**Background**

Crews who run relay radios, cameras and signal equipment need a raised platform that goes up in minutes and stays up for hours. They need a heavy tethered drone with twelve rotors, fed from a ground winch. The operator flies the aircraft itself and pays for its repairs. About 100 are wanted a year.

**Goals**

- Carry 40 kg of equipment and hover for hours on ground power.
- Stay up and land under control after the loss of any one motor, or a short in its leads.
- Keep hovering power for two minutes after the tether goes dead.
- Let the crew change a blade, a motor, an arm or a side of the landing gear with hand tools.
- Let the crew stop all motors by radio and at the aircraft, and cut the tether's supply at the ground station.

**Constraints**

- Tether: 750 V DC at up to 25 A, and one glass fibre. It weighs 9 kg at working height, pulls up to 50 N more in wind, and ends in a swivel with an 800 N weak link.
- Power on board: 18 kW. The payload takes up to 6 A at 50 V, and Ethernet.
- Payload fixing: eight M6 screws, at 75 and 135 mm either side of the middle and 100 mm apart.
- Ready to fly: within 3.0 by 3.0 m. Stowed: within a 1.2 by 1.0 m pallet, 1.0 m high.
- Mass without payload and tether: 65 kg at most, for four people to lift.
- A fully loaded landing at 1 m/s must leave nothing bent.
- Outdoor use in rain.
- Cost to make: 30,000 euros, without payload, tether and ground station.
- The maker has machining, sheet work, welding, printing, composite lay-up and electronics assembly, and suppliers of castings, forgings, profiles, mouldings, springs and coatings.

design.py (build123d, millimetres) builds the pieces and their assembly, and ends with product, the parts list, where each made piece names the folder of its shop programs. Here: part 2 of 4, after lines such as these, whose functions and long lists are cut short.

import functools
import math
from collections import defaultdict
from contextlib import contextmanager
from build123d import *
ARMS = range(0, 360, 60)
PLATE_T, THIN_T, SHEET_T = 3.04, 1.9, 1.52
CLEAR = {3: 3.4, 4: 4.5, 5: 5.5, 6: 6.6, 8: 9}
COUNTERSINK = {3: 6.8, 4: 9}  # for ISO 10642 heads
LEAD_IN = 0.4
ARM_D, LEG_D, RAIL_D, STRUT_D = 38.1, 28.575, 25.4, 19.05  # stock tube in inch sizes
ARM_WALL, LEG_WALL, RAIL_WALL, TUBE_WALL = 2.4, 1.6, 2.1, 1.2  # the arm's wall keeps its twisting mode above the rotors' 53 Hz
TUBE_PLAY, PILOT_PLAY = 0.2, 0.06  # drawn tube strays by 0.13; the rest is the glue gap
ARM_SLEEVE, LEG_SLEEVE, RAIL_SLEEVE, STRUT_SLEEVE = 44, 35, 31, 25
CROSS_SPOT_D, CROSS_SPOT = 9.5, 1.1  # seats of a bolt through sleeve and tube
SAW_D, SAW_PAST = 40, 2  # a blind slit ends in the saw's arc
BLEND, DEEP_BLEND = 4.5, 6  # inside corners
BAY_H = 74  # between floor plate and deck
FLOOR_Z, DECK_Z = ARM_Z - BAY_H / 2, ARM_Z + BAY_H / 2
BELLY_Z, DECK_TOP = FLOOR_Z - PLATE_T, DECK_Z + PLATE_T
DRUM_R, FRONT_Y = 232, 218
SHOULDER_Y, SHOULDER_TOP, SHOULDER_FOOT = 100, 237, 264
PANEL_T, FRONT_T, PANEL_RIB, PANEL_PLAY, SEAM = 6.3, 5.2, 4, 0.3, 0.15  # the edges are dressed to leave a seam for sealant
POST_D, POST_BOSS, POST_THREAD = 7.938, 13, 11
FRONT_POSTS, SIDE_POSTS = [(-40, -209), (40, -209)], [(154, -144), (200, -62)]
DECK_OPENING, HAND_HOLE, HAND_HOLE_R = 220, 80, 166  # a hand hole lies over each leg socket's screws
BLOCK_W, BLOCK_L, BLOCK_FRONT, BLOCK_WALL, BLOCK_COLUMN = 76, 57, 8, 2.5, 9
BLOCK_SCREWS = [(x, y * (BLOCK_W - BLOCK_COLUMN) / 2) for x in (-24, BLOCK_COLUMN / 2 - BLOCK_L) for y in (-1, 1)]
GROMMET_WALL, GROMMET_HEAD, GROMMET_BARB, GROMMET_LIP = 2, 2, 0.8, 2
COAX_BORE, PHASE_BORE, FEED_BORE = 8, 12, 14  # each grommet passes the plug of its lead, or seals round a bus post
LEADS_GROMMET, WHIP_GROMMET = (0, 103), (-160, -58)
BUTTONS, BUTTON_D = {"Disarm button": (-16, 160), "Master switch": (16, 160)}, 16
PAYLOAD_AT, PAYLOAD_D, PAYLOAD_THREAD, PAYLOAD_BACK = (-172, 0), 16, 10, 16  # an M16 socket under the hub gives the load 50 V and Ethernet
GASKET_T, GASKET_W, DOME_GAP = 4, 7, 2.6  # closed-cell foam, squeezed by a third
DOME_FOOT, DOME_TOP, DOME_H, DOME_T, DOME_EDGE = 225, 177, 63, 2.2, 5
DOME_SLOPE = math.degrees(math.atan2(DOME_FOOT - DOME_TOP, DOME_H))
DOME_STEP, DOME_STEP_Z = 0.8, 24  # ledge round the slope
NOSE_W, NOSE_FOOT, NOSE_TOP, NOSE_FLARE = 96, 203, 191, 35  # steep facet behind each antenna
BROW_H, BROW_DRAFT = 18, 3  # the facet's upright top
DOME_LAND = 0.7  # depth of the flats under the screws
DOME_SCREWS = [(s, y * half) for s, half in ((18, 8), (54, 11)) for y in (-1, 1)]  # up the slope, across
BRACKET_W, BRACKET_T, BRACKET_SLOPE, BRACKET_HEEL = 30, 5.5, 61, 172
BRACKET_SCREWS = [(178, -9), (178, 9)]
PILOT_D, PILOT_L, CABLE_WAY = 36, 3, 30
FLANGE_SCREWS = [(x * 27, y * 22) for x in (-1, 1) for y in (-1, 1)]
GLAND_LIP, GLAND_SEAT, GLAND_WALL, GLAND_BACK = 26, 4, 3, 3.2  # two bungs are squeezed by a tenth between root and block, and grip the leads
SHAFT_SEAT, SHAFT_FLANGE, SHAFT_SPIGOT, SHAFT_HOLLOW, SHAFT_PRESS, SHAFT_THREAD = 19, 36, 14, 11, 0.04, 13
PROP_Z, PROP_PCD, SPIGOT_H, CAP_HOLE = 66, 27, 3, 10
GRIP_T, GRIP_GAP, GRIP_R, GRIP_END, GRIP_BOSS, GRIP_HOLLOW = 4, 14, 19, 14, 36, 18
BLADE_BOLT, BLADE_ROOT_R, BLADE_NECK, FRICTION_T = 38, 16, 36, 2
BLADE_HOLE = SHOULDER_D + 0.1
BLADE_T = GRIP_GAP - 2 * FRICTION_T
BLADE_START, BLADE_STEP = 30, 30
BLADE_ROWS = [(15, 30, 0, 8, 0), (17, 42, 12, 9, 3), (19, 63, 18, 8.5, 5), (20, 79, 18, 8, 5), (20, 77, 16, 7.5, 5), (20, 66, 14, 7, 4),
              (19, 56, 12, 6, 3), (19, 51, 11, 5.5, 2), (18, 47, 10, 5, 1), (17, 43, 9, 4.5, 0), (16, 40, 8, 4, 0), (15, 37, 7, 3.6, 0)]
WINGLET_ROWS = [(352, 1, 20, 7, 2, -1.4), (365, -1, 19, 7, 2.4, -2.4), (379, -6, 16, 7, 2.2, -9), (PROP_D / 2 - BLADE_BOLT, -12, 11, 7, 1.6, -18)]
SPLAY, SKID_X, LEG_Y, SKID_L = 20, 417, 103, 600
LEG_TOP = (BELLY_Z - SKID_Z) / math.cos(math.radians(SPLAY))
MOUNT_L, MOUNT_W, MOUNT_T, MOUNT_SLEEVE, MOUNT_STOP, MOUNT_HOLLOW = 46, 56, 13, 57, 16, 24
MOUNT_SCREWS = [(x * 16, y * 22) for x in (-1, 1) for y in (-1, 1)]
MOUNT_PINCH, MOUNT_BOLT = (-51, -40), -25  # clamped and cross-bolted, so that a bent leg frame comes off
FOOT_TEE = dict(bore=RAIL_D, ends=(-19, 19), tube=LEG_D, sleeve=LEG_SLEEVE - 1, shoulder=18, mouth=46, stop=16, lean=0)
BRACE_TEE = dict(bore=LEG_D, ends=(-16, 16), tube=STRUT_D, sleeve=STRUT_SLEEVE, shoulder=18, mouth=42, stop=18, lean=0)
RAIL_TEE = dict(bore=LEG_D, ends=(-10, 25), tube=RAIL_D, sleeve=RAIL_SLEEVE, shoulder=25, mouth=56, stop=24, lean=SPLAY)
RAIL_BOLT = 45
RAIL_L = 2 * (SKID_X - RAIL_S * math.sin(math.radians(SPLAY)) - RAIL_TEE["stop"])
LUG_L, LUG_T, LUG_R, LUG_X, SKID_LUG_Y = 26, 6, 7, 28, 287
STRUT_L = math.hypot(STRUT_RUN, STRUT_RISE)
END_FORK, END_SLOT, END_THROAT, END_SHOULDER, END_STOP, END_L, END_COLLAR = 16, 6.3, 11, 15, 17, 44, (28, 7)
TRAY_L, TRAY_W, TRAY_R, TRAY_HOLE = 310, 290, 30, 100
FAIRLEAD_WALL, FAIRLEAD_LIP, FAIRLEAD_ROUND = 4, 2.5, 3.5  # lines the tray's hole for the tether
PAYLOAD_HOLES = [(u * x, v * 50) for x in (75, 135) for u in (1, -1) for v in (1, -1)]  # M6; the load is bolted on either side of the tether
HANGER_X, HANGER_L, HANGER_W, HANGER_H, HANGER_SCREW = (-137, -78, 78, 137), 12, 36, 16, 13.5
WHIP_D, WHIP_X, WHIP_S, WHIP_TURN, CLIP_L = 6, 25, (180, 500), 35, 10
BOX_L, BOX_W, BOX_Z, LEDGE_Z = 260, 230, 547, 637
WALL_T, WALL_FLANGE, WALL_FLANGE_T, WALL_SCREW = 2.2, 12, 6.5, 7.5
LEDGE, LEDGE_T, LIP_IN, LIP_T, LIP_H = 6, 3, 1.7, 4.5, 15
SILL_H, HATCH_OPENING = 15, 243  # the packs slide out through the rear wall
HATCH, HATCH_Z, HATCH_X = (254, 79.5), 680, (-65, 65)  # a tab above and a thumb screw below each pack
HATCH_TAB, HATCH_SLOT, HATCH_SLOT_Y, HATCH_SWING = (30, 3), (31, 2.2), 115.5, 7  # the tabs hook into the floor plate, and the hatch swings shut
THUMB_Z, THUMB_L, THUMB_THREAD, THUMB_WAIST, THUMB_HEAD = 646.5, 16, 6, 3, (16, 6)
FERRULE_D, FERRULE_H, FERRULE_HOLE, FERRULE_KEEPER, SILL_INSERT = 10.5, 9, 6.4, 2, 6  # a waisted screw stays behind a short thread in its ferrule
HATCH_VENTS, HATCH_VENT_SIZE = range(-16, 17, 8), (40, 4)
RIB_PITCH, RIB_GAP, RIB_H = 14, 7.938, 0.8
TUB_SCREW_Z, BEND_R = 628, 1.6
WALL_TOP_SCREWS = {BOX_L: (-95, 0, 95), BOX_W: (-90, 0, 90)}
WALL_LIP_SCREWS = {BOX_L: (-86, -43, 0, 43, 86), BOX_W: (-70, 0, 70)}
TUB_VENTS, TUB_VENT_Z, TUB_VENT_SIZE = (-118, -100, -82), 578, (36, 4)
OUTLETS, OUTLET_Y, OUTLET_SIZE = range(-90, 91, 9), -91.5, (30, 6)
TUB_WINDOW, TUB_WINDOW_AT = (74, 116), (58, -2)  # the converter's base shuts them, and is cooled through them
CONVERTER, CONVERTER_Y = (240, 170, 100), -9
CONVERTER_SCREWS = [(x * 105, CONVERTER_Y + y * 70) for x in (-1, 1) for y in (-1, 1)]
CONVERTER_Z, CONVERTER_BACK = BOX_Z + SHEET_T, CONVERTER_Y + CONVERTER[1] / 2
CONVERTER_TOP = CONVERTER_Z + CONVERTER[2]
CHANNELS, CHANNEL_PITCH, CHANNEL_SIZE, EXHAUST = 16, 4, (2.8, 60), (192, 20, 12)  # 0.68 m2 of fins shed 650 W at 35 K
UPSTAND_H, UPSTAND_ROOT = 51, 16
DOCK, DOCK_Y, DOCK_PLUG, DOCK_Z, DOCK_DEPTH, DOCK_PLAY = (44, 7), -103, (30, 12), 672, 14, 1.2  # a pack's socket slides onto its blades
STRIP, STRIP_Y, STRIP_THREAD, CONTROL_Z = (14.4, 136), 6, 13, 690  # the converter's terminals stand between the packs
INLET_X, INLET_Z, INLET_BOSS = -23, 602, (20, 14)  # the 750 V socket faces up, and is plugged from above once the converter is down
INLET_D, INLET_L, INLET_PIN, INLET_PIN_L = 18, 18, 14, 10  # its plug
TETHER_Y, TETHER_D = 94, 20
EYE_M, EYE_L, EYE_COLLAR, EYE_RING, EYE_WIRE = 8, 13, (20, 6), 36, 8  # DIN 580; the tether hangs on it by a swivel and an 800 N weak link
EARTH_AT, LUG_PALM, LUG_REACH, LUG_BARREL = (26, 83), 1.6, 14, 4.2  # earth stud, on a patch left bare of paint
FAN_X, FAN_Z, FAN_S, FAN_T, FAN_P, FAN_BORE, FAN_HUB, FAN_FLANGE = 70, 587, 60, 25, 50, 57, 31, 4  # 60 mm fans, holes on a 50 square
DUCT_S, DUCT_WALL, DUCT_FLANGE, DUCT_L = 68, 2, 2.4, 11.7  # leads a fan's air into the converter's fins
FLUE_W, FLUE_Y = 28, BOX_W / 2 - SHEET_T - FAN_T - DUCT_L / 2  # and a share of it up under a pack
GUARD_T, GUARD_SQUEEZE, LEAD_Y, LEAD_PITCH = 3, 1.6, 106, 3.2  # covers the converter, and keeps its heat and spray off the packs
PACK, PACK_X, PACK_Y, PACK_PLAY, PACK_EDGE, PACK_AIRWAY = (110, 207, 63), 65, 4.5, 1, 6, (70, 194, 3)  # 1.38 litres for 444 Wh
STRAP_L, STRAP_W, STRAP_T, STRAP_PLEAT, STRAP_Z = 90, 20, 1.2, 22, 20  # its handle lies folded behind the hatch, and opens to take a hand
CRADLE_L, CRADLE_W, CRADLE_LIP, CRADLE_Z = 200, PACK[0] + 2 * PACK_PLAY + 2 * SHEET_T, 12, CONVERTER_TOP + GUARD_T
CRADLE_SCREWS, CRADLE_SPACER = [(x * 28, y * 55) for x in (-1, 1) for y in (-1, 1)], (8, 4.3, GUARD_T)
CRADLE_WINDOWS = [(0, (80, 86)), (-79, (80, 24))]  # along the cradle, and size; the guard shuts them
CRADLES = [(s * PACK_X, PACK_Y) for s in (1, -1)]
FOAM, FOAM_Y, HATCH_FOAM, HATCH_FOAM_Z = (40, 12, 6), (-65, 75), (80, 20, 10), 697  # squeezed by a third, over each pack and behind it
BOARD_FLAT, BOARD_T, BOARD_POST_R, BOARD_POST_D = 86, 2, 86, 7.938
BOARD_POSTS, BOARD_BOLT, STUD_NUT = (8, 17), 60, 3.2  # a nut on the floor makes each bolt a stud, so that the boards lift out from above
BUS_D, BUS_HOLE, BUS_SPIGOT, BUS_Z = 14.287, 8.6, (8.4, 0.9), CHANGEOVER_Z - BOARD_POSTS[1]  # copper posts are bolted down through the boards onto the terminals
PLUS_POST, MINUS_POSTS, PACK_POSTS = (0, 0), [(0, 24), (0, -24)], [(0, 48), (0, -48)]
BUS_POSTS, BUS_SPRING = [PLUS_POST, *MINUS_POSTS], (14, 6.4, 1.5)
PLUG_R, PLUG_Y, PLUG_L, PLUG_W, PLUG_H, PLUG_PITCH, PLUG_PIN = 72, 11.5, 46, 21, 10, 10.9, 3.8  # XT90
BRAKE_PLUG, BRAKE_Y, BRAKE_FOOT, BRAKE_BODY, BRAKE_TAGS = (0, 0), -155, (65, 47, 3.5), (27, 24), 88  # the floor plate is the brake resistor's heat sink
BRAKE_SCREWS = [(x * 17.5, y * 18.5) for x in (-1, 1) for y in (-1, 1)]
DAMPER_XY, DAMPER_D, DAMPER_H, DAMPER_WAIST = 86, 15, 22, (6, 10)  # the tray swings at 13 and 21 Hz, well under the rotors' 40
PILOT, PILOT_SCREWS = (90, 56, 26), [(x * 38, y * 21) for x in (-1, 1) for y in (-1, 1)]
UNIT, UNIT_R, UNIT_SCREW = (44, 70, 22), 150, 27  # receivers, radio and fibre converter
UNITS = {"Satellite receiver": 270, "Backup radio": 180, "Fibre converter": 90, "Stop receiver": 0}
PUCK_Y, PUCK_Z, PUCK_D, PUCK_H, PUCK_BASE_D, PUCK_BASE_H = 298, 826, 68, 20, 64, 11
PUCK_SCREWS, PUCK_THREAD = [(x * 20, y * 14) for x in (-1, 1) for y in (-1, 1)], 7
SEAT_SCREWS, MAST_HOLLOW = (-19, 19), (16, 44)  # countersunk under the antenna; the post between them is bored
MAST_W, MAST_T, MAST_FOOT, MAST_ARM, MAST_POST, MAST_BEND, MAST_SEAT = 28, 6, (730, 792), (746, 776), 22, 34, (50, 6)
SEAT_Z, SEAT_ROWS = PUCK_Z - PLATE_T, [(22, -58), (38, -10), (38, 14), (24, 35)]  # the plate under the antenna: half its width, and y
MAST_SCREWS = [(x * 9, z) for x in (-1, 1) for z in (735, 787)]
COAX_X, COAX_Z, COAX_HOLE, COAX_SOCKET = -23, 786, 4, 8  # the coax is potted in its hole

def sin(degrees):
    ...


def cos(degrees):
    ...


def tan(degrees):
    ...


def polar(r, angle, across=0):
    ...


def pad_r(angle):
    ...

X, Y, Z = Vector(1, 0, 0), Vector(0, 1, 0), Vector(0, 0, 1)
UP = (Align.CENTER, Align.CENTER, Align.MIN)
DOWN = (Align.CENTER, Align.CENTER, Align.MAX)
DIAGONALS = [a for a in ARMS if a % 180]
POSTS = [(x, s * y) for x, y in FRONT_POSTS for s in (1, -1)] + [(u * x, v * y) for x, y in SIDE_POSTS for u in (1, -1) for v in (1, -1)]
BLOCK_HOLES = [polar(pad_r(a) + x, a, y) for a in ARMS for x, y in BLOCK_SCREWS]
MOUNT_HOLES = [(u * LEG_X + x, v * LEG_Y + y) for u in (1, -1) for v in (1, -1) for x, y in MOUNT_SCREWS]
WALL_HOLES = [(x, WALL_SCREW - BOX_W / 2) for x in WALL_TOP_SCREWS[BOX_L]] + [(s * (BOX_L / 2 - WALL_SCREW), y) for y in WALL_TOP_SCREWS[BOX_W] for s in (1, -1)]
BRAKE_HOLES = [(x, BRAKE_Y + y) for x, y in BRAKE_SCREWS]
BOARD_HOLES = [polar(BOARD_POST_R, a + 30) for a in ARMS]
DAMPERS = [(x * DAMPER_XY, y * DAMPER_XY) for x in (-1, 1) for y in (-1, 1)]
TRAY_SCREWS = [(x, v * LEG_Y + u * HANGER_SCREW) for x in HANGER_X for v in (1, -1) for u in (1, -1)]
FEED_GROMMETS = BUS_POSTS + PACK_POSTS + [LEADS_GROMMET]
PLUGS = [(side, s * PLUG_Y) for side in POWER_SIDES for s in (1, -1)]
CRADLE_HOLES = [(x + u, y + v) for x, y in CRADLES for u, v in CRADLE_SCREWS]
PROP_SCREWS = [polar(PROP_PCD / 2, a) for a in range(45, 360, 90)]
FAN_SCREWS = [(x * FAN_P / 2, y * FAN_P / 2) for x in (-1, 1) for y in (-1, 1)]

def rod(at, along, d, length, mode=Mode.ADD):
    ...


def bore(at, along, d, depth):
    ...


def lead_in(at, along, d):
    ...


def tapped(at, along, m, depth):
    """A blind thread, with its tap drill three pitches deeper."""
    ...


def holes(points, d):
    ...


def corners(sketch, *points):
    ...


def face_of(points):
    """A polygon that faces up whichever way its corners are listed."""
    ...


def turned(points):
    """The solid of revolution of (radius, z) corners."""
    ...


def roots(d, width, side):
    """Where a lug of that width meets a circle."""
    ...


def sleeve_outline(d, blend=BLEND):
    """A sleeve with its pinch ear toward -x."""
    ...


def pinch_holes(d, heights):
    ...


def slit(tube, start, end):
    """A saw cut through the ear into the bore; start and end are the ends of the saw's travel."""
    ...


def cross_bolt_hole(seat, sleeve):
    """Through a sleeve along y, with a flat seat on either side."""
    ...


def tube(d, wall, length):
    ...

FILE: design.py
# ---- Propeller
def grip_outline():
    with BuildSketch(mode=Mode.PRIVATE) as outline:
        lean = math.degrees(math.asin((GRIP_R - GRIP_END) / BLADE_BOLT))
        Circle(GRIP_R)
        for turn in (0, 180):
            with Locations(Rot(0, 0, turn)):
                face_of([polar(GRIP_R, 90 - lean), polar(GRIP_R, lean - 90), *((BLADE_BOLT + GRIP_END * sin(lean), s * GRIP_END * cos(lean)) for s in (-1, 1))])
                with Locations((BLADE_BOLT, 0)):
                    Circle(GRIP_END)
        holes(PROP_SCREWS, CLEAR[4])
    return outline.sketch


def make_propeller_hub():
    with BuildPart() as hub:
        extrude(grip_outline(), amount=GRIP_T)
        with BuildSketch():
            Circle(GRIP_BOSS / 2)
            holes(PROP_SCREWS, CLEAR[4])
        extrude(amount=GRIP_T + GRIP_GAP)
        bore((0, 0, 0), Z, SHAFT_SPIGOT, GRIP_T + GRIP_GAP)
        lead_in((0, 0, 0), Z, SHAFT_SPIGOT)
        bore((0, 0, GRIP_T), Z, GRIP_HOLLOW, GRIP_GAP)
        for s in (1, -1):
            bore((s * BLADE_BOLT, 0, 0), Z, BLADE_HOLE, GRIP_T)
    return hub.part


def make_propeller_cap():
    with BuildPart() as cap:
        with BuildSketch():
            add(grip_outline())
            holes([(0, 0)], CAP_HOLE)
            holes([(s * BLADE_BOLT, 0) for s in (1, -1)], BLADE_HOLE)
        extrude(amount=PLATE_T)
    return cap.part


def aerofoil(x, lead, chord, pitch, thick, rise):
    """A cambered section across a blade that lies along x and meets the air at +y."""
    def point(u, side):
        half = thick * 1.3 * math.sqrt(u) * (1 - u) + 0.25 * u
        along, up = u * chord, 0.6 * thick * u * (1 - u) * (pitch > 0) + side * half
        return Vector(x, lead - along * cos(pitch) - up * sin(pitch), rise - along * sin(pitch) + up * cos(pitch))
    steps = (1, 0.75, 0.5, 0.28, 0.12, 0.03)
    points = [point(u, 1) for u in steps] + [point(0, 0)] + [point(u, -1) for u in steps[::-1]]
    return Wire([Edge.make_spline(points, parameters=list(range(len(points)))), Edge.make_line(points[-1], points[0])])


@functools.cache
def make_anticlockwise_blade():
    with BuildPart() as blade:
        with BuildSketch():
            Circle(BLADE_ROOT_R)
            Rectangle(BLADE_NECK, 2 * BLADE_ROOT_R, align=(Align.MIN, Align.CENTER))
            holes([(0, 0)], BLADE_HOLE)
        extrude(amount=BLADE_T / 2, both=True)
        add(Solid.make_loft([aerofoil(BLADE_START + k * BLADE_STEP, *row) for k, row in enumerate(BLADE_ROWS)]))
        add(Solid.make_loft([aerofoil(*row) for row in WINGLET_ROWS], ruled=True))
    return blade.part


def make_clockwise_blade():
    return mirror(make_anticlockwise_blade(), Plane.XZ)


# ---- Hub
def make_root_block():
    half = BLOCK_W / 2
    with BuildPart() as block:
        with BuildSketch() as section:
            Rectangle(BLOCK_L, BLOCK_W, align=(Align.MAX, Align.CENTER))
            with Locations((-BLOCK_FRONT, 0)):
                Rectangle(BLOCK_L, BLOCK_W - 2 * BLOCK_WALL, align=(Align.MAX, Align.CENTER), mode=Mode.SUBTRACT)
            with Locations(*BLOCK_SCREWS):
                Rectangle(BLOCK_COLUMN, BLOCK_COLUMN)
            fillet([v for v in section.vertices() if abs(v.Y) < half - 1], 2)
            fillet([v for v in section.vertices() if abs(v.Y) > half - 0.1], 1)
        extrude(amount=BAY_H / 2, both=True)
        bore((0, 0, 0), -X, GLAND_LIP, BLOCK_FRONT)
        bore((0, 0, 0), -X, PILOT_D, GLAND_BACK)
        lead_in((0, 0, 0), -X, PILOT_D)
        for z, y in FLANGE_SCREWS:
            bore((0, y, z), -X, 5, BLOCK_FRONT)
        for x, y in BLOCK_SCREWS:
            for s in (1, -1):
                tapped((x, y, s * BAY_H / 2), -Z * s, 4, POST_THREAD)
    return block.part


def hub_outline(shoulder, inset=0):
    """The drum with its two flats and its leg shoulders."""
    with BuildSketch(mode=Mode.PRIVATE) as outline:
        Circle(DRUM_R - inset)
        Rectangle(2 * DRUM_R, 2 * (FRONT_Y - inset), mode=Mode.INTERSECT)
        Rectangle(2 * (shoulder - inset), 2 * (SHOULDER_Y - inset))
    return outline.sketch


def plate_outline(shoulder):
    with BuildSketch(mode=Mode.PRIVATE) as outline:
        add(hub_outline(shoulder))
        for a in ARMS:
            with Locations(Rot(0, 0, a) * Pos(pad_r(a), 0)):
                Rectangle(20, BLOCK_W, align=(Align.MIN, Align.CENTER), mode=Mode.SUBTRACT)
                Rectangle(BLOCK_L, BLOCK_W, align=(Align.MAX, Align.CENTER))
        holes(BLOCK_HOLES + POSTS, CLEAR[4])
    return outline.sketch


def make_floor_plate():
    with BuildPart() as plate:
        with BuildSketch():
            add(plate_outline(SHOULDER_FOOT))
            holes(MOUNT_HOLES, CLEAR[5])
            holes(WALL_HOLES + BOARD_HOLES + BRAKE_HOLES, CLEAR[4])
            with Locations(*[(x, HATCH_SLOT_Y) for x in HATCH_X]):
                Rectangle(*HATCH_SLOT, mode=Mode.SUBTRACT)
            holes(FEED_GROMMETS, FEED_BORE + 2 * GROMMET_WALL)
            holes([WHIP_GROMMET], COAX_BORE + 2 * GROMMET_WALL)
            holes(BUTTONS.values(), BUTTON_D + 0.2)
            holes([PAYLOAD_AT], PAYLOAD_D + 0.2)
        extrude(amount=PLATE_T)
    return plate.part


def make_deck_plate():
    with BuildPart() as plate:
        with BuildSketch():
            add(plate_outline(SHOULDER_TOP))
            holes([(0, 0)], DECK_OPENING)
            holes(DAMPERS + [polar(x, a, y) for a in DIAGONALS for x, y in BRACKET_SCREWS], CLEAR[4])
            holes([polar(UNIT_R, a, s * UNIT_SCREW) for a in UNITS.values() for s in (1, -1)], CLEAR[3])
            holes([polar(HAND_HOLE_R, a) for a in (30, 150, 210, 330)], HAND_HOLE)
        extrude(amount=PLATE_T)
    return plate.part


def make_post():
    with BuildPart() as post:
        Cylinder(POST_D / 2, BAY_H, align=UP)
        chamfer(post.edges().filter_by(GeomType.CIRCLE), LEAD_IN)
        tapped((0, 0, 0), Z, 4, POST_THREAD)
        tapped((0, 0, BAY_H), -Z, 4, POST_THREAD)
    return post.part


PANEL_H, PANEL_END = BAY_H - 0.2, 177.8  # the edge next to a root block is broken


def hub_skin(inset):
    lean = math.hypot(1, (SHOULDER_FOOT - SHOULDER_TOP) / BAY_H)
    with BuildPart(mode=Mode.PRIVATE) as skin:
        extrude(hub_outline(DRUM_R - 20, inset), amount=PANEL_H)
        with BuildSketch(Plane.XZ):
            face_of([(s * (x - inset * lean), z) for s, x, z in ((1, SHOULDER_FOOT, 0), (1, SHOULDER_TOP, PANEL_H), (-1, SHOULDER_TOP, PANEL_H), (-1, SHOULDER_FOOT, 0))])
        extrude(amount=SHOULDER_Y - inset, both=True)
    return skin.part


def hub_panel(first, posts, wall):
    """The skin between the root block at that angle and the next one, with a sleeve for each post."""
    edge = BLOCK_W / 2 + SEAM
    with BuildPart(mode=Mode.PRIVATE) as panel:
        add(hub_skin(0))
        add(hub_skin(wall), mode=Mode.SUBTRACT)
        with BuildSketch():
            for x, y in posts:
                with Locations(Location((x, y, 0), (0, 0, math.degrees(math.atan2(y, x))))):
                    Circle(POST_BOSS / 2)
                    Rectangle(70, PANEL_RIB, align=(Align.MIN, Align.CENTER))
        extrude(amount=PANEL_H)
        add(hub_skin(0), mode=Mode.INTERSECT)
        with BuildSketch():
            face_of([polar(2 * edge, first + 30), polar(400, first, edge), polar(400, first + 60, -edge)])
            holes(posts, POST_D + 2 * PANEL_PLAY)
        extrude(amount=PANEL_H, mode=Mode.INTERSECT)
    return panel.part


def make_front_panel():
    with BuildPart() as panel:
        add(hub_panel(240, FRONT_POSTS, FRONT_T))
        for x, z in MAST_SCREWS:
            bore((x, -FRONT_Y, z - FLOOR_Z), Y, CLEAR[4], FRONT_T)
        bore((COAX_X, -FRONT_Y, COAX_Z - FLOOR_Z), Y, COAX_HOLE, FRONT_T)
    return panel.part


@functools.cache
def make_right_panel():
    with BuildPart() as panel:
        add(hub_panel(300, SIDE_POSTS, PANEL_T))
        split(bisect_by=Plane.XZ.offset(PANEL_END), keep=Keep.BOTTOM)
    return panel.part


def make_left_panel():
    return mirror(make_right_panel(), Plane.YZ)


def dome_land(inset=0):
    """The flat under the dome's screws, for a dome that stands on z = 0: x runs up the slope, z points out."""
    out = Vector(cos(DOME_SLOPE), 0, sin(DOME_SLOPE))
    return Plane(X * DOME_FOOT - out * (DOME_LAND + inset), x_dir=(-sin(DOME_SLOPE), 0, cos(DOME_SLOPE)), z_dir=out)


def dome_body(inset, below=0):
    """The dome as a solid, set in by inset and carried on below its foot."""
    top, foot, ledge, brow = DOME_H - inset, -below - 12, DOME_STEP_Z - inset, DOME_H - BROW_H
    cone = lambda z: DOME_FOOT - inset / cos(DOME_SLOPE) - z * tan(DOME_SLOPE)
    crease = NOSE_TOP + BROW_H * tan(BROW_DRAFT)
    nose = lambda z: crease - inset + (brow - z) * (tan(BROW_DRAFT) if z > brow else (NOSE_FOOT - crease) / brow)
    with BuildPart(mode=Mode.PRIVATE) as noses:
        with BuildSketch(Plane.YZ):
            face_of([(s * nose(z), z) for s in (1, -1) for z in (foot, brow, top)[::s]])
        extrude(amount=NOSE_W / 2 - inset, both=True)
        fillet([e for e in noses.edges() if e.center().Z > foot + 1 and abs(e.center().Z - brow) > 1], DOME_EDGE - inset)
    with BuildPart(mode=Mode.PRIVATE) as body:
        add(turned([(0, foot), (cone(foot) + DOME_STEP, foot), (cone(ledge) + DOME_STEP, ledge), (cone(ledge), ledge), (cone(top), top), (0, top)]))
        add(noses.part)
        for turn in (0, 180):
            for z in (foot, brow, top):
                with BuildSketch(Plane.XY.offset(z)):
                    with Locations(Rot(0, 0, turn)):
                        half = NOSE_W / 2 + inset * tan(45 - NOSE_FLARE / 2) + 6
                        face_of([(half, nose(z)), (half + 60 * tan(NOSE_FLARE), nose(z) + 60), (-half - 60 * tan(NOSE_FLARE), nose(z) + 60), (-half, nose(z))])
            loft(ruled=True, mode=Mode.SUBTRACT)
        for a in DIAGONALS:
            with Locations(Rot(0, 0, a) * dome_land(inset).location):
                Box(300, 80, 10, align=UP, mode=Mode.SUBTRACT)
        with Locations((0, 0, -below)):
            Box(600, 600, 100, align=DOWN, mode=Mode.SUBTRACT)
    return body.part


def dome_screws():
    return [Rot(0, 0, a) * dome_land().location * Pos(s, y) for a in DIAGONALS for s, y in DOME_SCREWS]


def make_dome():
    with BuildPart() as dome:
        add(dome_body(0))
        add(dome_body(DOME_T, 1), mode=Mode.SUBTRACT)
        with Locations(*dome_screws()):
            Cylinder(CLEAR[3] / 2, 4 * DOME_T, mode=Mode.SUBTRACT)
    return dome.part


def make_dome_gasket():
    def foot(inset):
        with BuildSketch(mode=Mode.PRIVATE) as outline:
            Circle(DOME_FOOT - inset)
            for turn in (0, 180):
                with Locations(Rot(0, 0, turn)):
                    half, y = NOSE_W / 2 + 6 + inset * tan(45 - NOSE_FLARE / 2), NOSE_FOOT - inset
                    Polygon((half, y), (half + 60 * tan(NOSE_FLARE), y + 60), (-half - 60 * tan(NOSE_FLARE), y + 60), (-half, y), align=None, mode=Mode.SUBTRACT)
        return outline.sketch
    with BuildPart() as gasket:
        with BuildSketch():
            add(foot(-1.5))
            add(foot(GASKET_W - 1.5), mode=Mode.SUBTRACT)
        extrude(amount=GASKET_T)
    return gasket.part


def bracket_holes():
    """Threads of a dome bracket: (mouth, way in, size, depth)."""
    land = Pos(0, 0, DOME_GAP) * dome_land(DOME_T).location
    return [((land * Pos(s, y)).position, -dome_land().z_dir, 3, BRACKET_T + 1) for s, y in DOME_SCREWS] + \
           [(Vector(x, y, 0), Z, 4, BRACKET_T + 2) for x, y in BRACKET_SCREWS]


def make_dome_bracket():
    land = Pos(0, 0, DOME_GAP) * dome_land(DOME_T).location
    slope = lambda s, depth: ((land * Pos(s, 0, -depth)).position.X, (land * Pos(s, 0, -depth)).position.Z)
    toe, back = slope(8, 0), slope(BRACKET_SLOPE, BRACKET_T)
    crotch = (back[0] + (back[1] - BRACKET_T) * tan(DOME_SLOPE), BRACKET_T)
    with BuildPart() as bracket:
        with BuildSketch(Plane.XZ) as side:
            face_of([(BRACKET_HEEL, 0), (toe[0], 0), toe, slope(BRACKET_SLOPE, 0), back, crotch, (BRACKET_HEEL, BRACKET_T)])
            fillet(corners(side, crotch), BLEND)
        extrude(amount=BRACKET_W / 2, both=True)
        for hole in bracket_holes():
            tapped(*hole)
    return bracket.part


def make_antenna_bracket():
    reach, top = PUCK_Y - FRONT_Y, SEAT_Z - MAST_SEAT[1]
    knee, elbow = (reach + MAST_POST / 2, MAST_ARM[0]), (reach - MAST_POST / 2, MAST_ARM[1])
    necks = [(MAST_T, MAST_ARM[0]), (MAST_T, MAST_ARM[1]), (reach + MAST_POST / 2, top), (reach - MAST_POST / 2, top)]
    side_view = [(0, MAST_FOOT[0]), (MAST_T, MAST_FOOT[0]), necks[0], knee, necks[2], (reach + MAST_SEAT[0] / 2, top), (reach + MAST_SEAT[0] / 2, SEAT_Z),
                 (reach - MAST_SEAT[0] / 2, SEAT_Z), (reach - MAST_SEAT[0] / 2, top), necks[3], elbow, necks[1], (MAST_T, MAST_FOOT[1]), (0, MAST_FOOT[1])]
    with BuildPart() as bracket:
        with BuildSketch(Pos(0, -SEAT_Z)) as side:
            face_of(side_view)
            fillet(corners(side, knee), MAST_BEND)
            fillet(corners(side, elbow), 12)
            fillet(corners(side, *necks), BLEND)
            with Locations((reach / 2 - 2, sum(MAST_ARM) / 2)):
                SlotOverall(48, 16, mode=Mode.SUBTRACT)
        extrude(amount=MAST_W / 2, both=True)
        for x, z in MAST_SCREWS:
            bore((0, z - SEAT_Z, x), X, 4, MAST_T + 2)
        for x in SEAT_SCREWS:
            bore((reach + x, 0, 0), -Y, 4, MAST_SEAT[1])
        bore((reach, 0, 0), -Y, *MAST_HOLLOW)
    return bracket.part


def make_antenna_plate():
    with BuildPart() as plate:
        with BuildSketch() as outline:
            face_of([(s * half, y) for s, rows in ((1, SEAT_ROWS), (-1, SEAT_ROWS[::-1])) for half, y in rows])
            fillet(outline.vertices(), 8)
            holes(PUCK_SCREWS, CLEAR[3])
            holes([(COAX_X, 0)], COAX_SOCKET + 0.6)
        extrude(amount=PLATE_T)
        with Locations(*[(0, y, PLATE_T) for y in SEAT_SCREWS]):
            CounterSinkHole(CLEAR[4] / 2, COUNTERSINK[4] / 2, counter_sink_angle=90)
    return plate.part


def make_antenna_base():
    with BuildPart() as base:
        Cylinder(PUCK_BASE_D / 2, PUCK_BASE_H, align=UP)
        for x, y in PUCK_SCREWS:
            bore((x, y, 0), Z, 3, PUCK_THREAD)
        rod((COAX_X, 0, 0), -Z, COAX_SOCKET, 8)  # SMA socket
    return base.part


def make_antenna_radome():
    with BuildPart() as radome:
        with Locations((0, 0, PUCK_BASE_H)):
            Cylinder(PUCK_D / 2, PUCK_H, align=UP)
        fillet(radome.edges().sort_by(Axis.Z)[-1], 6)
    return radome.part


# ---- Converter box
WALL_H = BELLY_Z - LEDGE_Z
WALL_SECTION = [(0, WALL_H), (0, LEDGE_T), (-LEDGE, LEDGE_T), (-LEDGE, 0), (LIP_IN, 0), (LIP_IN, -LIP_H), (LIP_IN + LIP_T, -LIP_H), (LIP_IN + LIP_T, SILL_H),
                (WALL_T, SILL_H + LEDGE_T), (WALL_T, WALL_H - WALL_FLANGE_T), (WALL_FLANGE, WALL_H - WALL_FLANGE_T), (WALL_FLANGE, WALL_H)]
MITRE_PLAY, GROOVE_FOOT = 0.14, LEDGE_T + RIB_GAP


def grooves(length):
    count = int(length / RIB_PITCH) - 1
    return [(k - (count - 1) / 2) * RIB_PITCH for k in range(count)]


def box_wall(length, ribbed=True):
    """A wall with mitred ends; its outer face is y = 0 and the ledge's underside z = 0."""
    half = length / 2 - MITRE_PLAY
    with BuildPart() as wall:
        with BuildSketch(Plane.YZ):
            face_of(WALL_SECTION)
        extrude(amount=length, both=True)
        with BuildSketch(Plane.XY.offset(-LIP_H)):
            face_of([(half + 20, -20), (half - 20, 20), (20 - half, 20), (-half - 20, -20)])
        extrude(amount=WALL_H + LIP_H, mode=Mode.INTERSECT)
        if ribbed:
            with BuildSketch(Plane.XZ):
                with Locations(*[(x, GROOVE_FOOT + WALL_H / 2) for x in grooves(length)]):
                    SlotCenterToCenter(WALL_H, RIB_GAP, rotation=90)
            extrude(amount=-RIB_H, mode=Mode.SUBTRACT)
            for x in WALL_TOP_SCREWS[length]:
                bore((x, WALL_SCREW, WALL_H), -Z, 4, WALL_FLANGE_T)
        for x in WALL_LIP_SCREWS[length]:
            bore((x, LIP_IN, TUB_SCREW_Z - LEDGE_Z), Y, 3, LIP_T)
    return wall.part


def make_long_box_wall():
    return box_wall(BOX_L)


def make_short_box_wall():
    return box_wall(BOX_W)


def make_hatch_wall():
    with BuildPart() as wall:
        add(box_wall(BOX_L, ribbed=False))
        with Locations((0, 0, SILL_H)):
            Box(HATCH_OPENING, 3 * WALL_FLANGE, WALL_H, align=UP, mode=Mode.SUBTRACT)
        for x in HATCH_X:
            bore((x, 0, THUMB_Z - LEDGE_Z), Y, SILL_INSERT, LIP_IN + LIP_T)
    return wall.part


def make_hatch():
    with BuildPart() as hatch:
        with BuildSketch() as outline:
            RectangleRounded(*HATCH, 3)
            with Locations(*[(x, HATCH[1] / 2) for x in HATCH_X]):
                Rectangle(*HATCH_TAB, align=(Align.CENTER, Align.MIN))
            fillet(outline.vertices().group_by(Axis.Y)[-1], 1.5)
            holes([(x, THUMB_Z - HATCH_Z) for x in HATCH_X], FERRULE_HOLE)
            with Locations(*[(x, 0) for x in HATCH_VENTS]):
                SlotOverall(*HATCH_VENT_SIZE, rotation=90, mode=Mode.SUBTRACT)
        extrude(amount=SHEET_T)
    return hatch.part


def channel(width, height):
    """The section of a sheet bent up along both edges."""
    with BuildSketch(mode=Mode.PRIVATE) as section:
        for inset, mode in ((0, Mode.ADD), (SHEET_T, Mode.SUBTRACT)):
            with Locations((0, inset)):
                RectangleRounded(width - 2 * inset, 3 * height, BEND_R + SHEET_T - inset, align=(Align.CENTER, Align.MIN), mode=mode)
        Rectangle(width, height, align=(Align.CENTER, Align.MIN), mode=Mode.INTERSECT)
    return section.sketch


TUB_H = LEDGE_Z - BOX_Z - 0.2


def fan_grille():
    with BuildSketch(mode=Mode.PRIVATE) as grille:
        for y in range(-21, 22, 7):
            with Locations((0, y)):
                SlotOverall(round(2 * math.sqrt((FAN_BORE / 2) ** 2 - y * y)), 5.4)
        with Locations(*FAN_SCREWS):
            Circle(CLEAR[4] / 2)
    return grille.sketch

def make_tub():
    corner = BEND_R + SHEET_T
    with BuildPart() as tub:
        extrude(Plane.YZ * channel(BOX_W, TUB_H), amount=BOX_L / 2 - corner, both=True)
        extrude(Plane.XZ * channel(BOX_L, TUB_H), amount=BOX_W / 2 - corner, both=True)
        with BuildSketch():
            with Locations(*CONVERTER_SCREWS):
                Circle(CLEAR[5] / 2)
            Circle(CLEAR[EYE_M] / 2)
            with Locations(EARTH_AT):
                Circle(CLEAR[4] / 2)
            with Locations((0, TETHER_Y)):
                Circle(TETHER_D / 2 + 0.15)
            with Locations(*[(x, OUTLET_Y) for x in OUTLETS]):
                SlotOverall(*OUTLET_SIZE, rotation=90)
            with Locations(*[(s * TUB_WINDOW_AT[0], TUB_WINDOW_AT[1]) for s in (1, -1)]):
                RectangleRounded(*TUB_WINDOW, 12)
        extrude(amount=SHEET_T, mode=Mode.SUBTRACT)
        for length, plane in ((BOX_L, Plane.XZ), (BOX_W, Plane.YZ)):
            with BuildSketch(plane):
                with Locations(*[(x, TUB_SCREW_Z - BOX_Z) for x in WALL_LIP_SCREWS[length]]):
                    Circle(CLEAR[3] / 2)
            extrude(amount=BOX_L, both=True, mode=Mode.SUBTRACT)
        with BuildSketch(Plane.XZ):
            with Locations(*[(x, TUB_VENT_Z - BOX_Z) for x in TUB_VENTS]):
                SlotOverall(*TUB_VENT_SIZE, rotation=90)
        extrude(amount=BOX_W, mode=Mode.SUBTRACT)
        with BuildSketch(Plane.XZ):
            with Locations(*[(s * FAN_X, FAN_Z - BOX_Z) for s in (1, -1)]):
                add(fan_grille())
        extrude(amount=-BOX_W, mode=Mode.SUBTRACT)
    return tub.part


def make_battery_cradle():
    with BuildPart() as cradle:
        extrude(Plane.XZ * channel(CRADLE_W, CRADLE_LIP), amount=CRADLE_L / 2, both=True)
        with BuildSketch():
            with Locations(*CRADLE_SCREWS):
                Circle(CLEAR[4] / 2)
            with Locations((0, FLUE_Y - PACK_Y)):
                RectangleRounded(FLUE_W - 2 + 2 * (FAN_X - PACK_X), DUCT_L - 2, 2)
            for y, size in CRADLE_WINDOWS:
                with Locations((0, y)):
                    RectangleRounded(*size, 8)
        extrude(amount=SHEET_T, mode=Mode.SUBTRACT)
    return cradle.part


def foam_pad(length, width, thick):
    with BuildPart() as pad:
        with BuildSketch():
            RectangleRounded(length, width, 4)
        extrude(amount=thick)
    return pad.part


def make_battery_pad():
    return foam_pad(*FOAM)


def make_hatch_pad():
    return foam_pad(*HATCH_FOAM)


def make_battery():
    length, nose = PACK[1], (Align.CENTER, Align.MIN, Align.MIN)
    with BuildPart() as pack:
        Box(*PACK, align=UP)
        chamfer(pack.edges().group_by(Axis.Z)[-1].sort_by(Axis.Y)[:3], PACK_EDGE)  # rides in under the pads and the walls' flanges
        fillet(pack.edges().filter_by(Axis.Y).group_by(Axis.Z)[0], 3)
        with Locations((0, -length / 2, 0)):
            Box(*PACK_AIRWAY, align=nose, mode=Mode.SUBTRACT)
        with Locations((0, -length / 2, DOCK_Z - CRADLE_Z - SHEET_T - DOCK_PLUG[1] / 2 - DOCK_PLAY)):
            Box(DOCK_PLUG[0] + 2 * DOCK_PLAY, DOCK_DEPTH, DOCK_PLUG[1] + 2 * DOCK_PLAY, align=nose, mode=Mode.SUBTRACT)  # power and signal socket
    return pack.part


def make_battery_strap():
    """Webbing that is bonded to the pack's rear face at both ends, with a pleat on either side."""
    t, outer = STRAP_T, STRAP_L / 2 - 3
    inner = outer - STRAP_PLEAT
    with BuildPart() as strap:
        with BuildSketch(Pos(0, PACK[1] / 2, STRAP_Z)):
            for x, y, side in ((inner, 1.5 * t, Align.MIN), (outer, 3.5 * t, Align.MAX)):
                with Locations((x, y)):
                    Circle(1.5 * t)
                    Circle(0.5 * t, mode=Mode.SUBTRACT)
                    Rectangle(2 * t, 3 * t, align=(side, Align.CENTER), mode=Mode.SUBTRACT)
            for layer, (start, end) in enumerate(((inner, STRAP_L / 2), (inner, outer), (0, outer))):
                with Locations((start, 2 * t * layer)):
                    Rectangle(end - start, t, align=Align.MIN)
            mirror(about=Plane.YZ)
        extrude(amount=STRAP_W / 2, both=True)
    return strap.part


def docks():
    with BuildSketch(mode=Mode.PRIVATE) as plan:
        with Locations(*[(x, DOCK_Y) for x, _ in CRADLES]):
            RectangleRounded(*DOCK, 2)
    return plan.sketch


def strip_outline():
    with BuildSketch(mode=Mode.PRIVATE) as plan:
        with Locations((0, STRIP_Y)):
            RectangleRounded(*STRIP, 2)
    return plan.sketch


CONVERTER_THREADS = [(Vector(x, y, 0), Z, 5, 11) for x, y in CONVERTER_SCREWS] + [(Vector(x, y, CONVERTER[2]), -Z, 4, 9) for x, y in CRADLE_HOLES] + \
                    [(Vector(), Z, EYE_M, EYE_L + 2)]
STRIP_THREADS = [(Vector(x, y, BUS_Z - CONVERTER_Z), -Z, 6, STRIP_THREAD) for x, y in BUS_POSTS + PACK_POSTS]


def make_converter():
    length, width, height = CONVERTER
    nose, inlet = PACK_Y - PACK[1] / 2, Vector(INLET_X, TETHER_Y, INLET_Z - CONVERTER_Z)
    with BuildPart() as unit:
        with Locations((0, CONVERTER_Y, 0)):
            Box(length, width, height, align=UP)
        with BuildSketch(Plane.XZ):  # air channels between the fins of its two power stages
            with Locations(*[(s * FAN_X, FAN_Z - CONVERTER_Z) for s in (1, -1)]):
                with GridLocations(CHANNEL_PITCH, 0, CHANNELS, 1):
                    Rectangle(*CHANNEL_SIZE)
        extrude(amount=width, both=True, mode=Mode.SUBTRACT)
        with Locations((0, CONVERTER_Y - width / 2, 0)):
            Box(*EXHAUST, align=(Align.CENTER, Align.MIN, Align.MIN), mode=Mode.SUBTRACT)
        with BuildSketch(Plane.XY.offset(height - UPSTAND_ROOT)):
            add(docks())
        extrude(amount=UPSTAND_ROOT + UPSTAND_H)
        with Locations(*[(x, DOCK_Y, height) for x, _ in CRADLES]):
            Box(DOCK[0], UPSTAND_ROOT, UPSTAND_ROOT, align=(Align.CENTER, Align.MIN, Align.MAX))
        with BuildSketch(Plane.XZ.offset(-DOCK_Y)):
            with Locations(*[(x, DOCK_Z - CONVERTER_Z) for x, _ in CRADLES]):
                RectangleRounded(*DOCK_PLUG, 2)
        extrude(amount=DOCK_Y - nose - DOCK_DEPTH)
        with BuildSketch(Plane.XY.offset(inlet.Z)):
            with Locations((INLET_X, CONVERTER_BACK)):
                SlotCenterToCenter(2 * (TETHER_Y - CONVERTER_BACK), INLET_BOSS[0], rotation=90)
        extrude(amount=-INLET_BOSS[1])
        bore(inlet, -Z, INLET_PIN - 0.02, INLET_PIN_L + 1)
        lead_in(inlet, -Z, INLET_PIN - 0.02)
        for hole in CONVERTER_THREADS:
            bore(*hole)
    return unit.part


def make_terminal_strip():
    """The converter's insulated terminals: plus, minus twice, and the plus of each pack."""
    with BuildPart() as strip:
        with BuildSketch(Plane.XY.offset(CONVERTER[2])):
            add(strip_outline())
        extrude(amount=BUS_Z - CONVERTER_TOP)
        for hole in STRIP_THREADS:
            bore(*hole)
    return strip.part


def make_inlet_plug():
    with BuildPart() as plug:
        rod((0, 0, 0), Z, INLET_D, INLET_L)
        rod((0, 0, 0), -Z, INLET_PIN, INLET_PIN_L)
        chamfer(plug.edges().sort_by(Axis.Z)[0], 1)
    return plug.part


def make_fan_frame():
    with BuildPart() as frame:
        with BuildSketch(Plane.XY, Plane.XY.offset(FAN_T - FAN_FLANGE)):
            RectangleRounded(FAN_S, FAN_S, 4)
            holes(FAN_SCREWS, 4.3)
        extrude(amount=FAN_FLANGE)
        with BuildSketch():
            Circle(FAN_S / 2 - 0.2)
            for x, y in FAN_SCREWS:
                with Locations((x, y)):
                    Circle(4.5)  # closed corners take the screws' pull
            holes(FAN_SCREWS, 4.3)
        extrude(amount=FAN_T)
        bore((0, 0, 0), Z, FAN_BORE, FAN_T)
        with BuildSketch():
            Circle(FAN_HUB / 2)
            with PolarLocations(FAN_BORE / 4, 3, start_angle=90):
                Rectangle(FAN_BORE / 2 + 1, 4)
        extrude(amount=3)
        rod((0, 0, 0), Z, 8, FAN_T - 6)  # bearing tube
    return frame.part


def make_fan_rotor():
    with BuildPart() as rotor:
        rod((0, 0, 3.4), Z, FAN_HUB, FAN_T - 4)
        for k in range(7):
            with Locations(Rot(0, 0, k * 360 / 7) * Pos(FAN_HUB / 2 + 4, 0, 14) * Rot(50, 0, 0)):
                Box(14, 20, 1)
        bore((0, 0, 0), Z, 8.1, FAN_T - 6)
    return rotor.part


def make_fan_duct():
    flue, rising = CRADLE_Z - FAN_Z, (Align.CENTER, Align.MIN)
    with BuildPart() as duct:
        with BuildSketch():
            RectangleRounded(DUCT_S, DUCT_S, 5)
            Rectangle(FLUE_W, flue, align=rising)
            holes([(0, 0)], FAN_BORE)
            holes(FAN_SCREWS, CLEAR[4])
        extrude(amount=DUCT_L)
        with BuildSketch(Plane.XY.offset(DUCT_FLANGE)):
            RectangleRounded(DUCT_S - 2 * DUCT_WALL, DUCT_S - 2 * DUCT_WALL, 5 - DUCT_WALL)
            Rectangle(FLUE_W - 2 * DUCT_WALL, flue, align=rising)  # the converter's face is the flue's fourth wall
        extrude(amount=DUCT_L, mode=Mode.SUBTRACT)
    return duct.part


def make_splash_guard():
    inset = LIP_IN + LIP_T - GUARD_SQUEEZE
    with BuildPart() as guard:
        with BuildSketch():
            RectangleRounded(BOX_L - 2 * inset, BOX_W - 2 * inset, 2)
            add(docks(), mode=Mode.SUBTRACT)
            add(strip_outline(), mode=Mode.SUBTRACT)
            holes(CRADLE_HOLES, CRADLE_SPACER[0])
            with Locations(*[(s * FAN_X, FLUE_Y) for s in (1, -1)]):
                Rectangle(FLUE_W, DUCT_L, mode=Mode.SUBTRACT)
            with Locations((0, LEAD_Y)):
                SlotCenterToCenter(2 * LEAD_PITCH, LEAD_PITCH, mode=Mode.SUBTRACT)
        extrude(amount=GUARD_T)
    return guard.part


def make_earth_lug():
    with BuildPart() as lug:
        with BuildSketch():
            with Locations((2, 0)):
                SlotOverall(12, 8)
            holes([(0, 0)], 4.3)
        extrude(amount=LUG_PALM)
        rod((7, 0, LUG_BARREL / 2 + 0.01), X, LUG_BARREL, LUG_REACH - 7)
    return lug.part


def make_tether_socket():
    with BuildPart() as socket:
        rod((0, 0, 0), -Z, 28, 3)
        rod((0, 0, 0), -Z, 22, 16)
        rod((0, 0, 0), Z, TETHER_D, 26)
        bore((0, 0, -16), Z, 17, 11)
        with Locations((0, 8.5, -16)):
            Box(3, 3, 11, align=UP)  # key
    return socket.part


def make_tether_socket_nut():
    return hex_bar(24, 4, TETHER_D)


def make_tether_eye():
    across, high = EYE_COLLAR
    with BuildPart() as eye:
        add(turned([(0, -EYE_L), (EYE_M / 2 - 0.7, -EYE_L), (EYE_M / 2, 0.7 - EYE_L), (EYE_M / 2, 0), (across / 2, 0), (across / 2, 0.45 * high), (EYE_WIRE / 4, high), (0, high)]))
        with Locations(Location((0, 0, EYE_RING / 2 + 0.1), (90, 0, 0))):
            Torus((EYE_RING - EYE_WIRE) / 2, EYE_WIRE / 2)
    return eye.part


# ---- Electrics
def power_board(posts, plugs):
    with BuildPart() as board:
        with BuildSketch() as outline:
            RegularPolygon(BOARD_FLAT, 6, major_radius=False, rotation=30)
            fillet(outline.vertices(), 10)
            holes(BOARD_HOLES, 4.3)
            holes(posts, BUS_HOLE)
            holes([polar(PLUG_R, side, across + s * PLUG_PITCH / 2) for side, across in plugs for s in (1, -1)], PLUG_PIN)
        extrude(amount=BOARD_T)
    return board.part


def make_distribution_board():
    return power_board(BUS_POSTS, PLUGS)


def make_changeover_board():
    return power_board(BUS_POSTS + PACK_POSTS, [BRAKE_PLUG])


BUS_SIDE = [(BUS_SPIGOT[0] / 2, -BUS_SPIGOT[1]), (BUS_SPIGOT[0] / 2, 0), (BUS_D / 2, 0), (BUS_D / 2, BOARD_POSTS[1] - LEAD_IN), (BUS_D / 2 - LEAD_IN, BOARD_POSTS[1])]


def make_bus_post():
    with BuildPart() as post:
        add(turned([(0, -BUS_SPIGOT[1]), *BUS_SIDE, (0, BOARD_POSTS[1])]))
        bore((0, 0, BOARD_POSTS[1]), -Z, CLEAR[6], BOARD_POSTS[1] + BUS_SPIGOT[1])
    return post.part


def make_brake_resistor():
    (length, _, foot), (width, height) = BRAKE_FOOT, BRAKE_BODY
    with BuildPart() as resistor:
        with BuildSketch():
            RectangleRounded(*BRAKE_FOOT[:2], 2)
            holes(BRAKE_SCREWS, 4.4)
        extrude(amount=foot)
        Box(length, width, height, align=UP)
        with Locations((0, 0, height)), GridLocations(0, 5, 1, 5):
            Box(length, 2.5, 3, align=DOWN, mode=Mode.SUBTRACT)
        rod((-BRAKE_TAGS / 2, 0, height / 2), X, 5, BRAKE_TAGS)
    return resistor.part


def make_short_insulator():
    return tube(BOARD_POST_D, (BOARD_POST_D - 4.2) / 2, BOARD_POSTS[0] - STUD_NUT)


def make_tall_insulator():
    return tube(BOARD_POST_D, (BOARD_POST_D - 4.2) / 2, BOARD_POSTS[1])


def make_power_plug():
    with BuildPart() as plug:
        with BuildSketch(Plane.YZ.offset(-4)) as section:
            Rectangle(PLUG_W, PLUG_H, align=(Align.CENTER, Align.MIN))
            chamfer(section.vertices().group_by(Axis.X)[0], 2.5)  # the key
        extrude(amount=PLUG_L)
        for s in (1, -1):
            rod((0, s * PLUG_PITCH / 2, 0), -Z, PLUG_PIN - 0.2, BOARD_T + 1)
    return plug.part


def make_avionics_tray():
    with BuildPart() as tray:
        with BuildSketch():
            RectangleRounded(PILOT[0] + 10, PILOT[1] + 14, 6)
            for turn in (45, -45):
                SlotCenterToCenter(2 * math.hypot(DAMPER_XY, DAMPER_XY), 22, rotation=turn)
            holes(DAMPERS, CLEAR[4])
            holes(PILOT_SCREWS, CLEAR[3])
        extrude(amount=THIN_T)
    return tray.part


def make_damper():
    with BuildPart() as mount:
        r, end = DAMPER_WAIST[0] / 2, (DAMPER_H - DAMPER_WAIST[1]) / 2
        add(turned([(0, 0), (DAMPER_D / 2, 0), (DAMPER_D / 2, end), (r, end), (r, DAMPER_H - end), (DAMPER_D / 2, DAMPER_H - end), (DAMPER_D / 2, DAMPER_H), (0, DAMPER_H)]))
        bore((0, 0, 0), Z, 4, 5.5)
        bore((0, 0, DAMPER_H), -Z, 4, 5.5)
    return mount.part


def electronic_unit(size, screws):
    with BuildPart(mode=Mode.PRIVATE) as case:
        Box(*size, align=UP)
        fillet(case.edges().filter_by(Axis.Z), 4)
        chamfer(case.faces().sort_by(Axis.Z)[-1].edges(), 1.5)
        for x, y in screws:
            bore((x, y, 0), Z, 3, 8)
    return case.part


def make_flight_controller():
    with BuildPart() as unit:
        add(electronic_unit(PILOT, PILOT_SCREWS))
        with Locations((0, 0, PILOT[2] / 2)):
            Box(PILOT[0] + 6, 36, 8)  # rows of keyed sockets
            Box(50, PILOT[1] + 6, 8)
    return unit.part


def make_deck_unit():
    with BuildPart() as unit:
        add(electronic_unit(UNIT, [(0, s * UNIT_SCREW) for s in (1, -1)]))
        with Locations((-3, 0, UNIT[2] / 2)):
            Box(UNIT[0], 58, 8)  # row of keyed sockets
    return unit.part


def make_button_body():
    with BuildPart() as body:
        rod((0, 0, 0), Z, 18, 2)
        rod((0, 0, 0), -Z, BUTTON_D, 15)
        rod((0, 0, 0), -Z, BUTTON_D - 2, 26)
        with Locations((0, 0, -26)), GridLocations(8, 3, 2, 2):
            Box(0.5, 2, 7, align=DOWN)
        rod((0, 0, 0), Z, 12, 2.3)
    return body.part


def make_button_nut():
    return hex_bar(18, 3, BUTTON_D)


def make_payload_socket():
    with BuildPart() as socket:
        rod((0, 0, 0), Z, 22, 2.5)
        rod((0, 0, 0), Z, 18, 12)
        rod((0, 0, 0), -Z, PAYLOAD_D, PAYLOAD_THREAD)
        rod((0, 0, 0), -Z, PAYLOAD_D - 2, PAYLOAD_BACK)
        bore((0, 0, 12), -Z, 14, 8)
        with Locations((0, 7, 12)):
            Box(2, 2, 8, align=DOWN)  # key
    return socket.part


def make_payload_socket_nut():
    return hex_bar(18, 3, PAYLOAD_D)


def make_grommet(inside, plate):
    a, b, top = inside / 2, inside / 2 + GROMMET_WALL, plate + GROMMET_LIP
    r = b + GROMMET_HEAD
    return turned([(a, -GROMMET_LIP), (b - 0.3, -GROMMET_LIP), (b + GROMMET_BARB, -0.6), (b + GROMMET_BARB, 0), (b, 0), (b, plate), (r, plate), (r, top - 1), (r - 0.8, top), (a, top)])


# ---- Undercarriage
MOUNT_FACE = Rot(SPLAY, 0, 0)  # the face on the hub's floor, seen from the leg's axis
MOUNT_SLIT = (MOUNT_PINCH[1], -MOUNT_SLEEVE - SAW_D)
MOUNT_BOLT_AT = Vector(0, LEG_SLEEVE / 2 - CROSS_SPOT, MOUNT_BOLT)


def make_leg_socket():
    with BuildPart() as socket:
        with BuildSketch(Plane(MOUNT_FACE)):
            RectangleRounded(MOUNT_W, MOUNT_L, 5)
            holes([(y, x) for x, y in MOUNT_SCREWS], 5)
        extrude(amount=-2 * MOUNT_T)
        split(bisect_by=Plane.XY.offset(-MOUNT_T))
        with BuildSketch(Plane.XY.offset(-MOUNT_T)):
            add(sleeve_outline(LEG_SLEEVE, DEEP_BLEND))
        extrude(amount=MOUNT_T - MOUNT_SLEEVE)
        bore((0, 0, -MOUNT_STOP), -Z, LEG_D + TUBE_PLAY, MOUNT_SLEEVE)
        bore((0, 0, -MOUNT_STOP), Z, MOUNT_HOLLOW, 2 * MOUNT_STOP)
        lead_in((0, 0, -MOUNT_SLEEVE), Z, LEG_D + TUBE_PLAY)
        pinch_holes(LEG_SLEEVE, MOUNT_PINCH)
        cross_bolt_hole(MOUNT_BOLT_AT, LEG_SLEEVE)
        add(slit(LEG_D, *MOUNT_SLIT), mode=Mode.SUBTRACT)
    return socket.part


def branch(lean):
    """The axis of a tee's socket."""
    return Vector(cos(lean), 0, sin(lean))


def tee(size, pinched=True):
    """A barrel along z with a socket toward +x."""
    (low, high), way = size["ends"], branch(size["lean"])
    with BuildPart(mode=Mode.PRIVATE) as body:
        with BuildSketch(Plane.XY.offset(low)):
            if pinched:
                add(sleeve_outline(LEG_SLEEVE, DEEP_BLEND))
            else:
                Circle(LEG_SLEEVE / 2)
            Rectangle(40, LEG_SLEEVE, align=(Align.MIN, Align.CENTER))
        extrude(amount=high - low)
        split(bisect_by=Plane(way * size["shoulder"], z_dir=way), keep=Keep.BOTTOM)
        rod(way * size["shoulder"], way, size["sleeve"], size["mouth"] - size["shoulder"])
        bore((0, 0, low), Z, size["bore"] + TUBE_PLAY, high - low)
        lead_in((0, 0, low), Z, size["bore"] + TUBE_PLAY)
        lead_in((0, 0, high), -Z, size["bore"] + TUBE_PLAY)
        bore(way * size["stop"], way, size["tube"] + TUBE_PLAY, size["mouth"])
        lead_in(way * size["mouth"], -way, size["tube"] + TUBE_PLAY)
        if pinched:
            pinch_holes(LEG_SLEEVE, [(low + high) / 2])
            add(slit(size["bore"], low - SAW_D, high + SAW_D), mode=Mode.SUBTRACT)
    return body.part


def make_foot_tee():
    return tee(FOOT_TEE, pinched=False)


def make_brace_tee():
    return tee(BRACE_TEE)


RAIL_BOLT_AT = branch(SPLAY) * RAIL_BOLT + Y * (RAIL_SLEEVE / 2 - CROSS_SPOT)


def make_rail_tee():
    with BuildPart() as fitting:
        add(tee(RAIL_TEE))
        cross_bolt_hole(RAIL_BOLT_AT, RAIL_SLEEVE)
    return fitting.part


def lug_ring(tube_d, sleeve, pinched):
    """A ring along z with an eye toward +x."""
    with BuildPart(mode=Mode.PRIVATE) as ring:
        with BuildSketch() as plan:
            if pinched:
                add(sleeve_outline(sleeve))
            else:
                Circle(sleeve / 2)
            Rectangle(LUG_X + LUG_R + 1, LUG_T, align=(Align.MIN, Align.CENTER))
            fillet(corners(plan, *roots(sleeve, LUG_T, 1)), BLEND)
        extrude(amount=LUG_L / 2, both=True)
        reach = math.hypot(LUG_X - sleeve / 2, LUG_L / 2)
        turn = 180 - math.degrees(math.atan2(LUG_L / 2, LUG_X - sleeve / 2) + math.acos(LUG_R / reach))
        with BuildSketch(Plane.XZ):
            face_of([(-40, LUG_L / 2), (sleeve / 2, LUG_L / 2), *((LUG_X + LUG_R * cos(turn), s * LUG_R * sin(turn)) for s in (1, -1)), (sleeve / 2, -LUG_L / 2), (-40, -LUG_L / 2)])
            with Locations((LUG_X, 0)):
                Circle(LUG_R)
            holes([(LUG_X, 0)], 5.1)
        extrude(amount=sleeve, both=True, mode=Mode.INTERSECT)
        bore((0, 0, -LUG_L / 2), Z, tube_d + TUBE_PLAY, LUG_L)
        for s in (1, -1):
            lead_in((0, 0, s * LUG_L / 2), -Z * s, tube_d + TUBE_PLAY)
        if pinched:
            pinch_holes(sleeve, [0])
            add(slit(tube_d, -SAW_D, SAW_D), mode=Mode.SUBTRACT)
    return ring.part


def make_lug_clamp():
    return lug_ring(LEG_D, LEG_SLEEVE, True)


def make_skid_lug():
    return lug_ring(RAIL_D, RAIL_SLEEVE, False)


END_SIDE = [(STRUT_SLEEVE / 2, -LUG_R), (STRUT_SLEEVE / 2, END_L - END_COLLAR[1]), (END_COLLAR[0] / 2, END_L - END_COLLAR[1]), (END_COLLAR[0] / 2, END_L)]


def make_strut_end():
    with BuildPart() as end:  # z runs along the strut from the bolt
        add(turned([(0, -LUG_R), *END_SIDE, (0, END_L)]))
        with BuildSketch(Plane.XZ):
            with Locations((0, -LUG_R)):
                Rectangle(2 * END_COLLAR[0], END_SHOULDER + LUG_R, align=(Align.CENTER, Align.MIN))
            with BuildSketch(mode=Mode.SUBTRACT):
                Circle(LUG_R)
                face_of([polar(LUG_R, -20), polar(LUG_R, 200), *((s * (LUG_R / cos(20) + END_SHOULDER * tan(20)), END_SHOULDER) for s in (-1, 1))])
            Circle(5.1 / 2)
        extrude(amount=STRUT_SLEEVE, both=True, mode=Mode.SUBTRACT)
        with Locations((0, 0, END_THROAT)):
            Box(STRUT_SLEEVE + 2, END_SLOT, 30, align=DOWN, mode=Mode.SUBTRACT)
        with Locations(*[(0, s * (END_FORK / 2 + 5), END_THROAT) for s in (1, -1)]):
            Box(STRUT_SLEEVE + 2, 10, 30, align=DOWN, mode=Mode.SUBTRACT)
        bore((0, 0, END_STOP), Z, STRUT_D + TUBE_PLAY, END_L)
        lead_in((0, 0, END_L), -Z, STRUT_D + TUBE_PLAY)
    return end.part


def make_tray_clamp():
    with BuildPart() as clamp:  # the tray lies on its +x face
        with BuildSketch() as plan:
            add(sleeve_outline(RAIL_SLEEVE))
            face_of([(HANGER_H, HANGER_W / 2), (HANGER_H, -HANGER_W / 2), polar(RAIL_SLEEVE / 2, -99), polar(RAIL_SLEEVE / 2, 99)])
            fillet(plan.vertices().group_by(Axis.X)[-1], 1)
        extrude(amount=HANGER_L / 2, both=True)
        bore((0, 0, -HANGER_L / 2), Z, RAIL_D + TUBE_PLAY, HANGER_L)
        for s in (1, -1):
            lead_in((0, 0, s * HANGER_L / 2), -Z * s, RAIL_D + TUBE_PLAY)
            tapped((HANGER_H, s * HANGER_SCREW, 0), -X, 3, 6)
        pinch_holes(RAIL_SLEEVE, [0])
        add(slit(RAIL_D, -SAW_D, SAW_D), mode=Mode.SUBTRACT)
    return clamp.part


def make_antenna_clip():
    with BuildPart() as clip:
        with BuildSketch() as plan:
            add(sleeve_outline(LEG_SLEEVE))
            with Locations((WHIP_X / 2, 0)):
                SlotCenterToCenter(WHIP_X, WHIP_D + 5)
            fillet(corners(plan, *roots(LEG_SLEEVE, WHIP_D + 5, 1)), BLEND)
            holes([(0, 0)], LEG_D + TUBE_PLAY)
            holes([(WHIP_X, 0)], WHIP_D + 0.1)
        extrude(amount=CLIP_L / 2, both=True)
        for s in (1, -1):
            lead_in((0, 0, s * CLIP_L / 2), -Z * s, LEG_D + TUBE_PLAY)
        pinch_holes(LEG_SLEEVE, [0])
        add(slit(LEG_D, -SAW_D, SAW_D), mode=Mode.SUBTRACT)
    return clip.part


def make_rod_antenna():
    with BuildPart() as whip:
        Cylinder(WHIP_D / 2, WHIP_S[1] - WHIP_S[0], align=UP)
        fillet(whip.edges().sort_by(Axis.Z)[0], 2)
        rod((0, 0, WHIP_S[1] - WHIP_S[0]), -Z, 9, 20)  # SMA base
    return whip.part


LEG_L = LEG_TOP - MOUNT_STOP - FOOT_TEE["stop"]
LEG_HOLE = (Vector(LEG_D / 2, 0, LEG_L + MOUNT_STOP + MOUNT_BOLT), -X, CLEAR[4], LEG_D + 2)
BRACE_L = 2 * (LEG_Y - BRACE_TEE["stop"])


def make_leg():
    with BuildPart() as leg:
        add(tube(LEG_D, LEG_WALL, LEG_L))
        bore(*LEG_HOLE)
    return leg.part


def make_skid():
    return tube(RAIL_D, LEG_WALL, SKID_L)


def make_brace():
    return tube(STRUT_D, TUBE_WALL, BRACE_L)


def make_strut():
    return tube(STRUT_D, TUBE_WALL, STRUT_L - 2 * END_STOP)


RAIL_HOLES = (RAIL_BOLT - RAIL_TEE["stop"], RAIL_L - RAIL_BOLT + RAIL_TEE["stop"])


def make_rail():
    with BuildPart() as rail:
        add(tube(RAIL_D, RAIL_WALL, RAIL_L))
        for z in RAIL_HOLES:
            bore((0, RAIL_D, z), -Y, CLEAR[4], 2 * RAIL_D)
    return rail.part


def make_tray():
    with BuildPart() as tray:
        with BuildSketch():
            RectangleRounded(TRAY_L, TRAY_W, TRAY_R)
            holes([(0, 0)], TRAY_HOLE + 2 * FAIRLEAD_WALL)
            holes(TRAY_SCREWS, CLEAR[3])
            holes(PAYLOAD_HOLES, CLEAR[6])
        extrude(amount=PLATE_T)
        with Locations(*[(x, y, PLATE_T) for x, y in TRAY_SCREWS]):
            CounterSinkHole(CLEAR[3] / 2, COUNTERSINK[3] / 2, counter_sink_angle=90)
    return tray.part
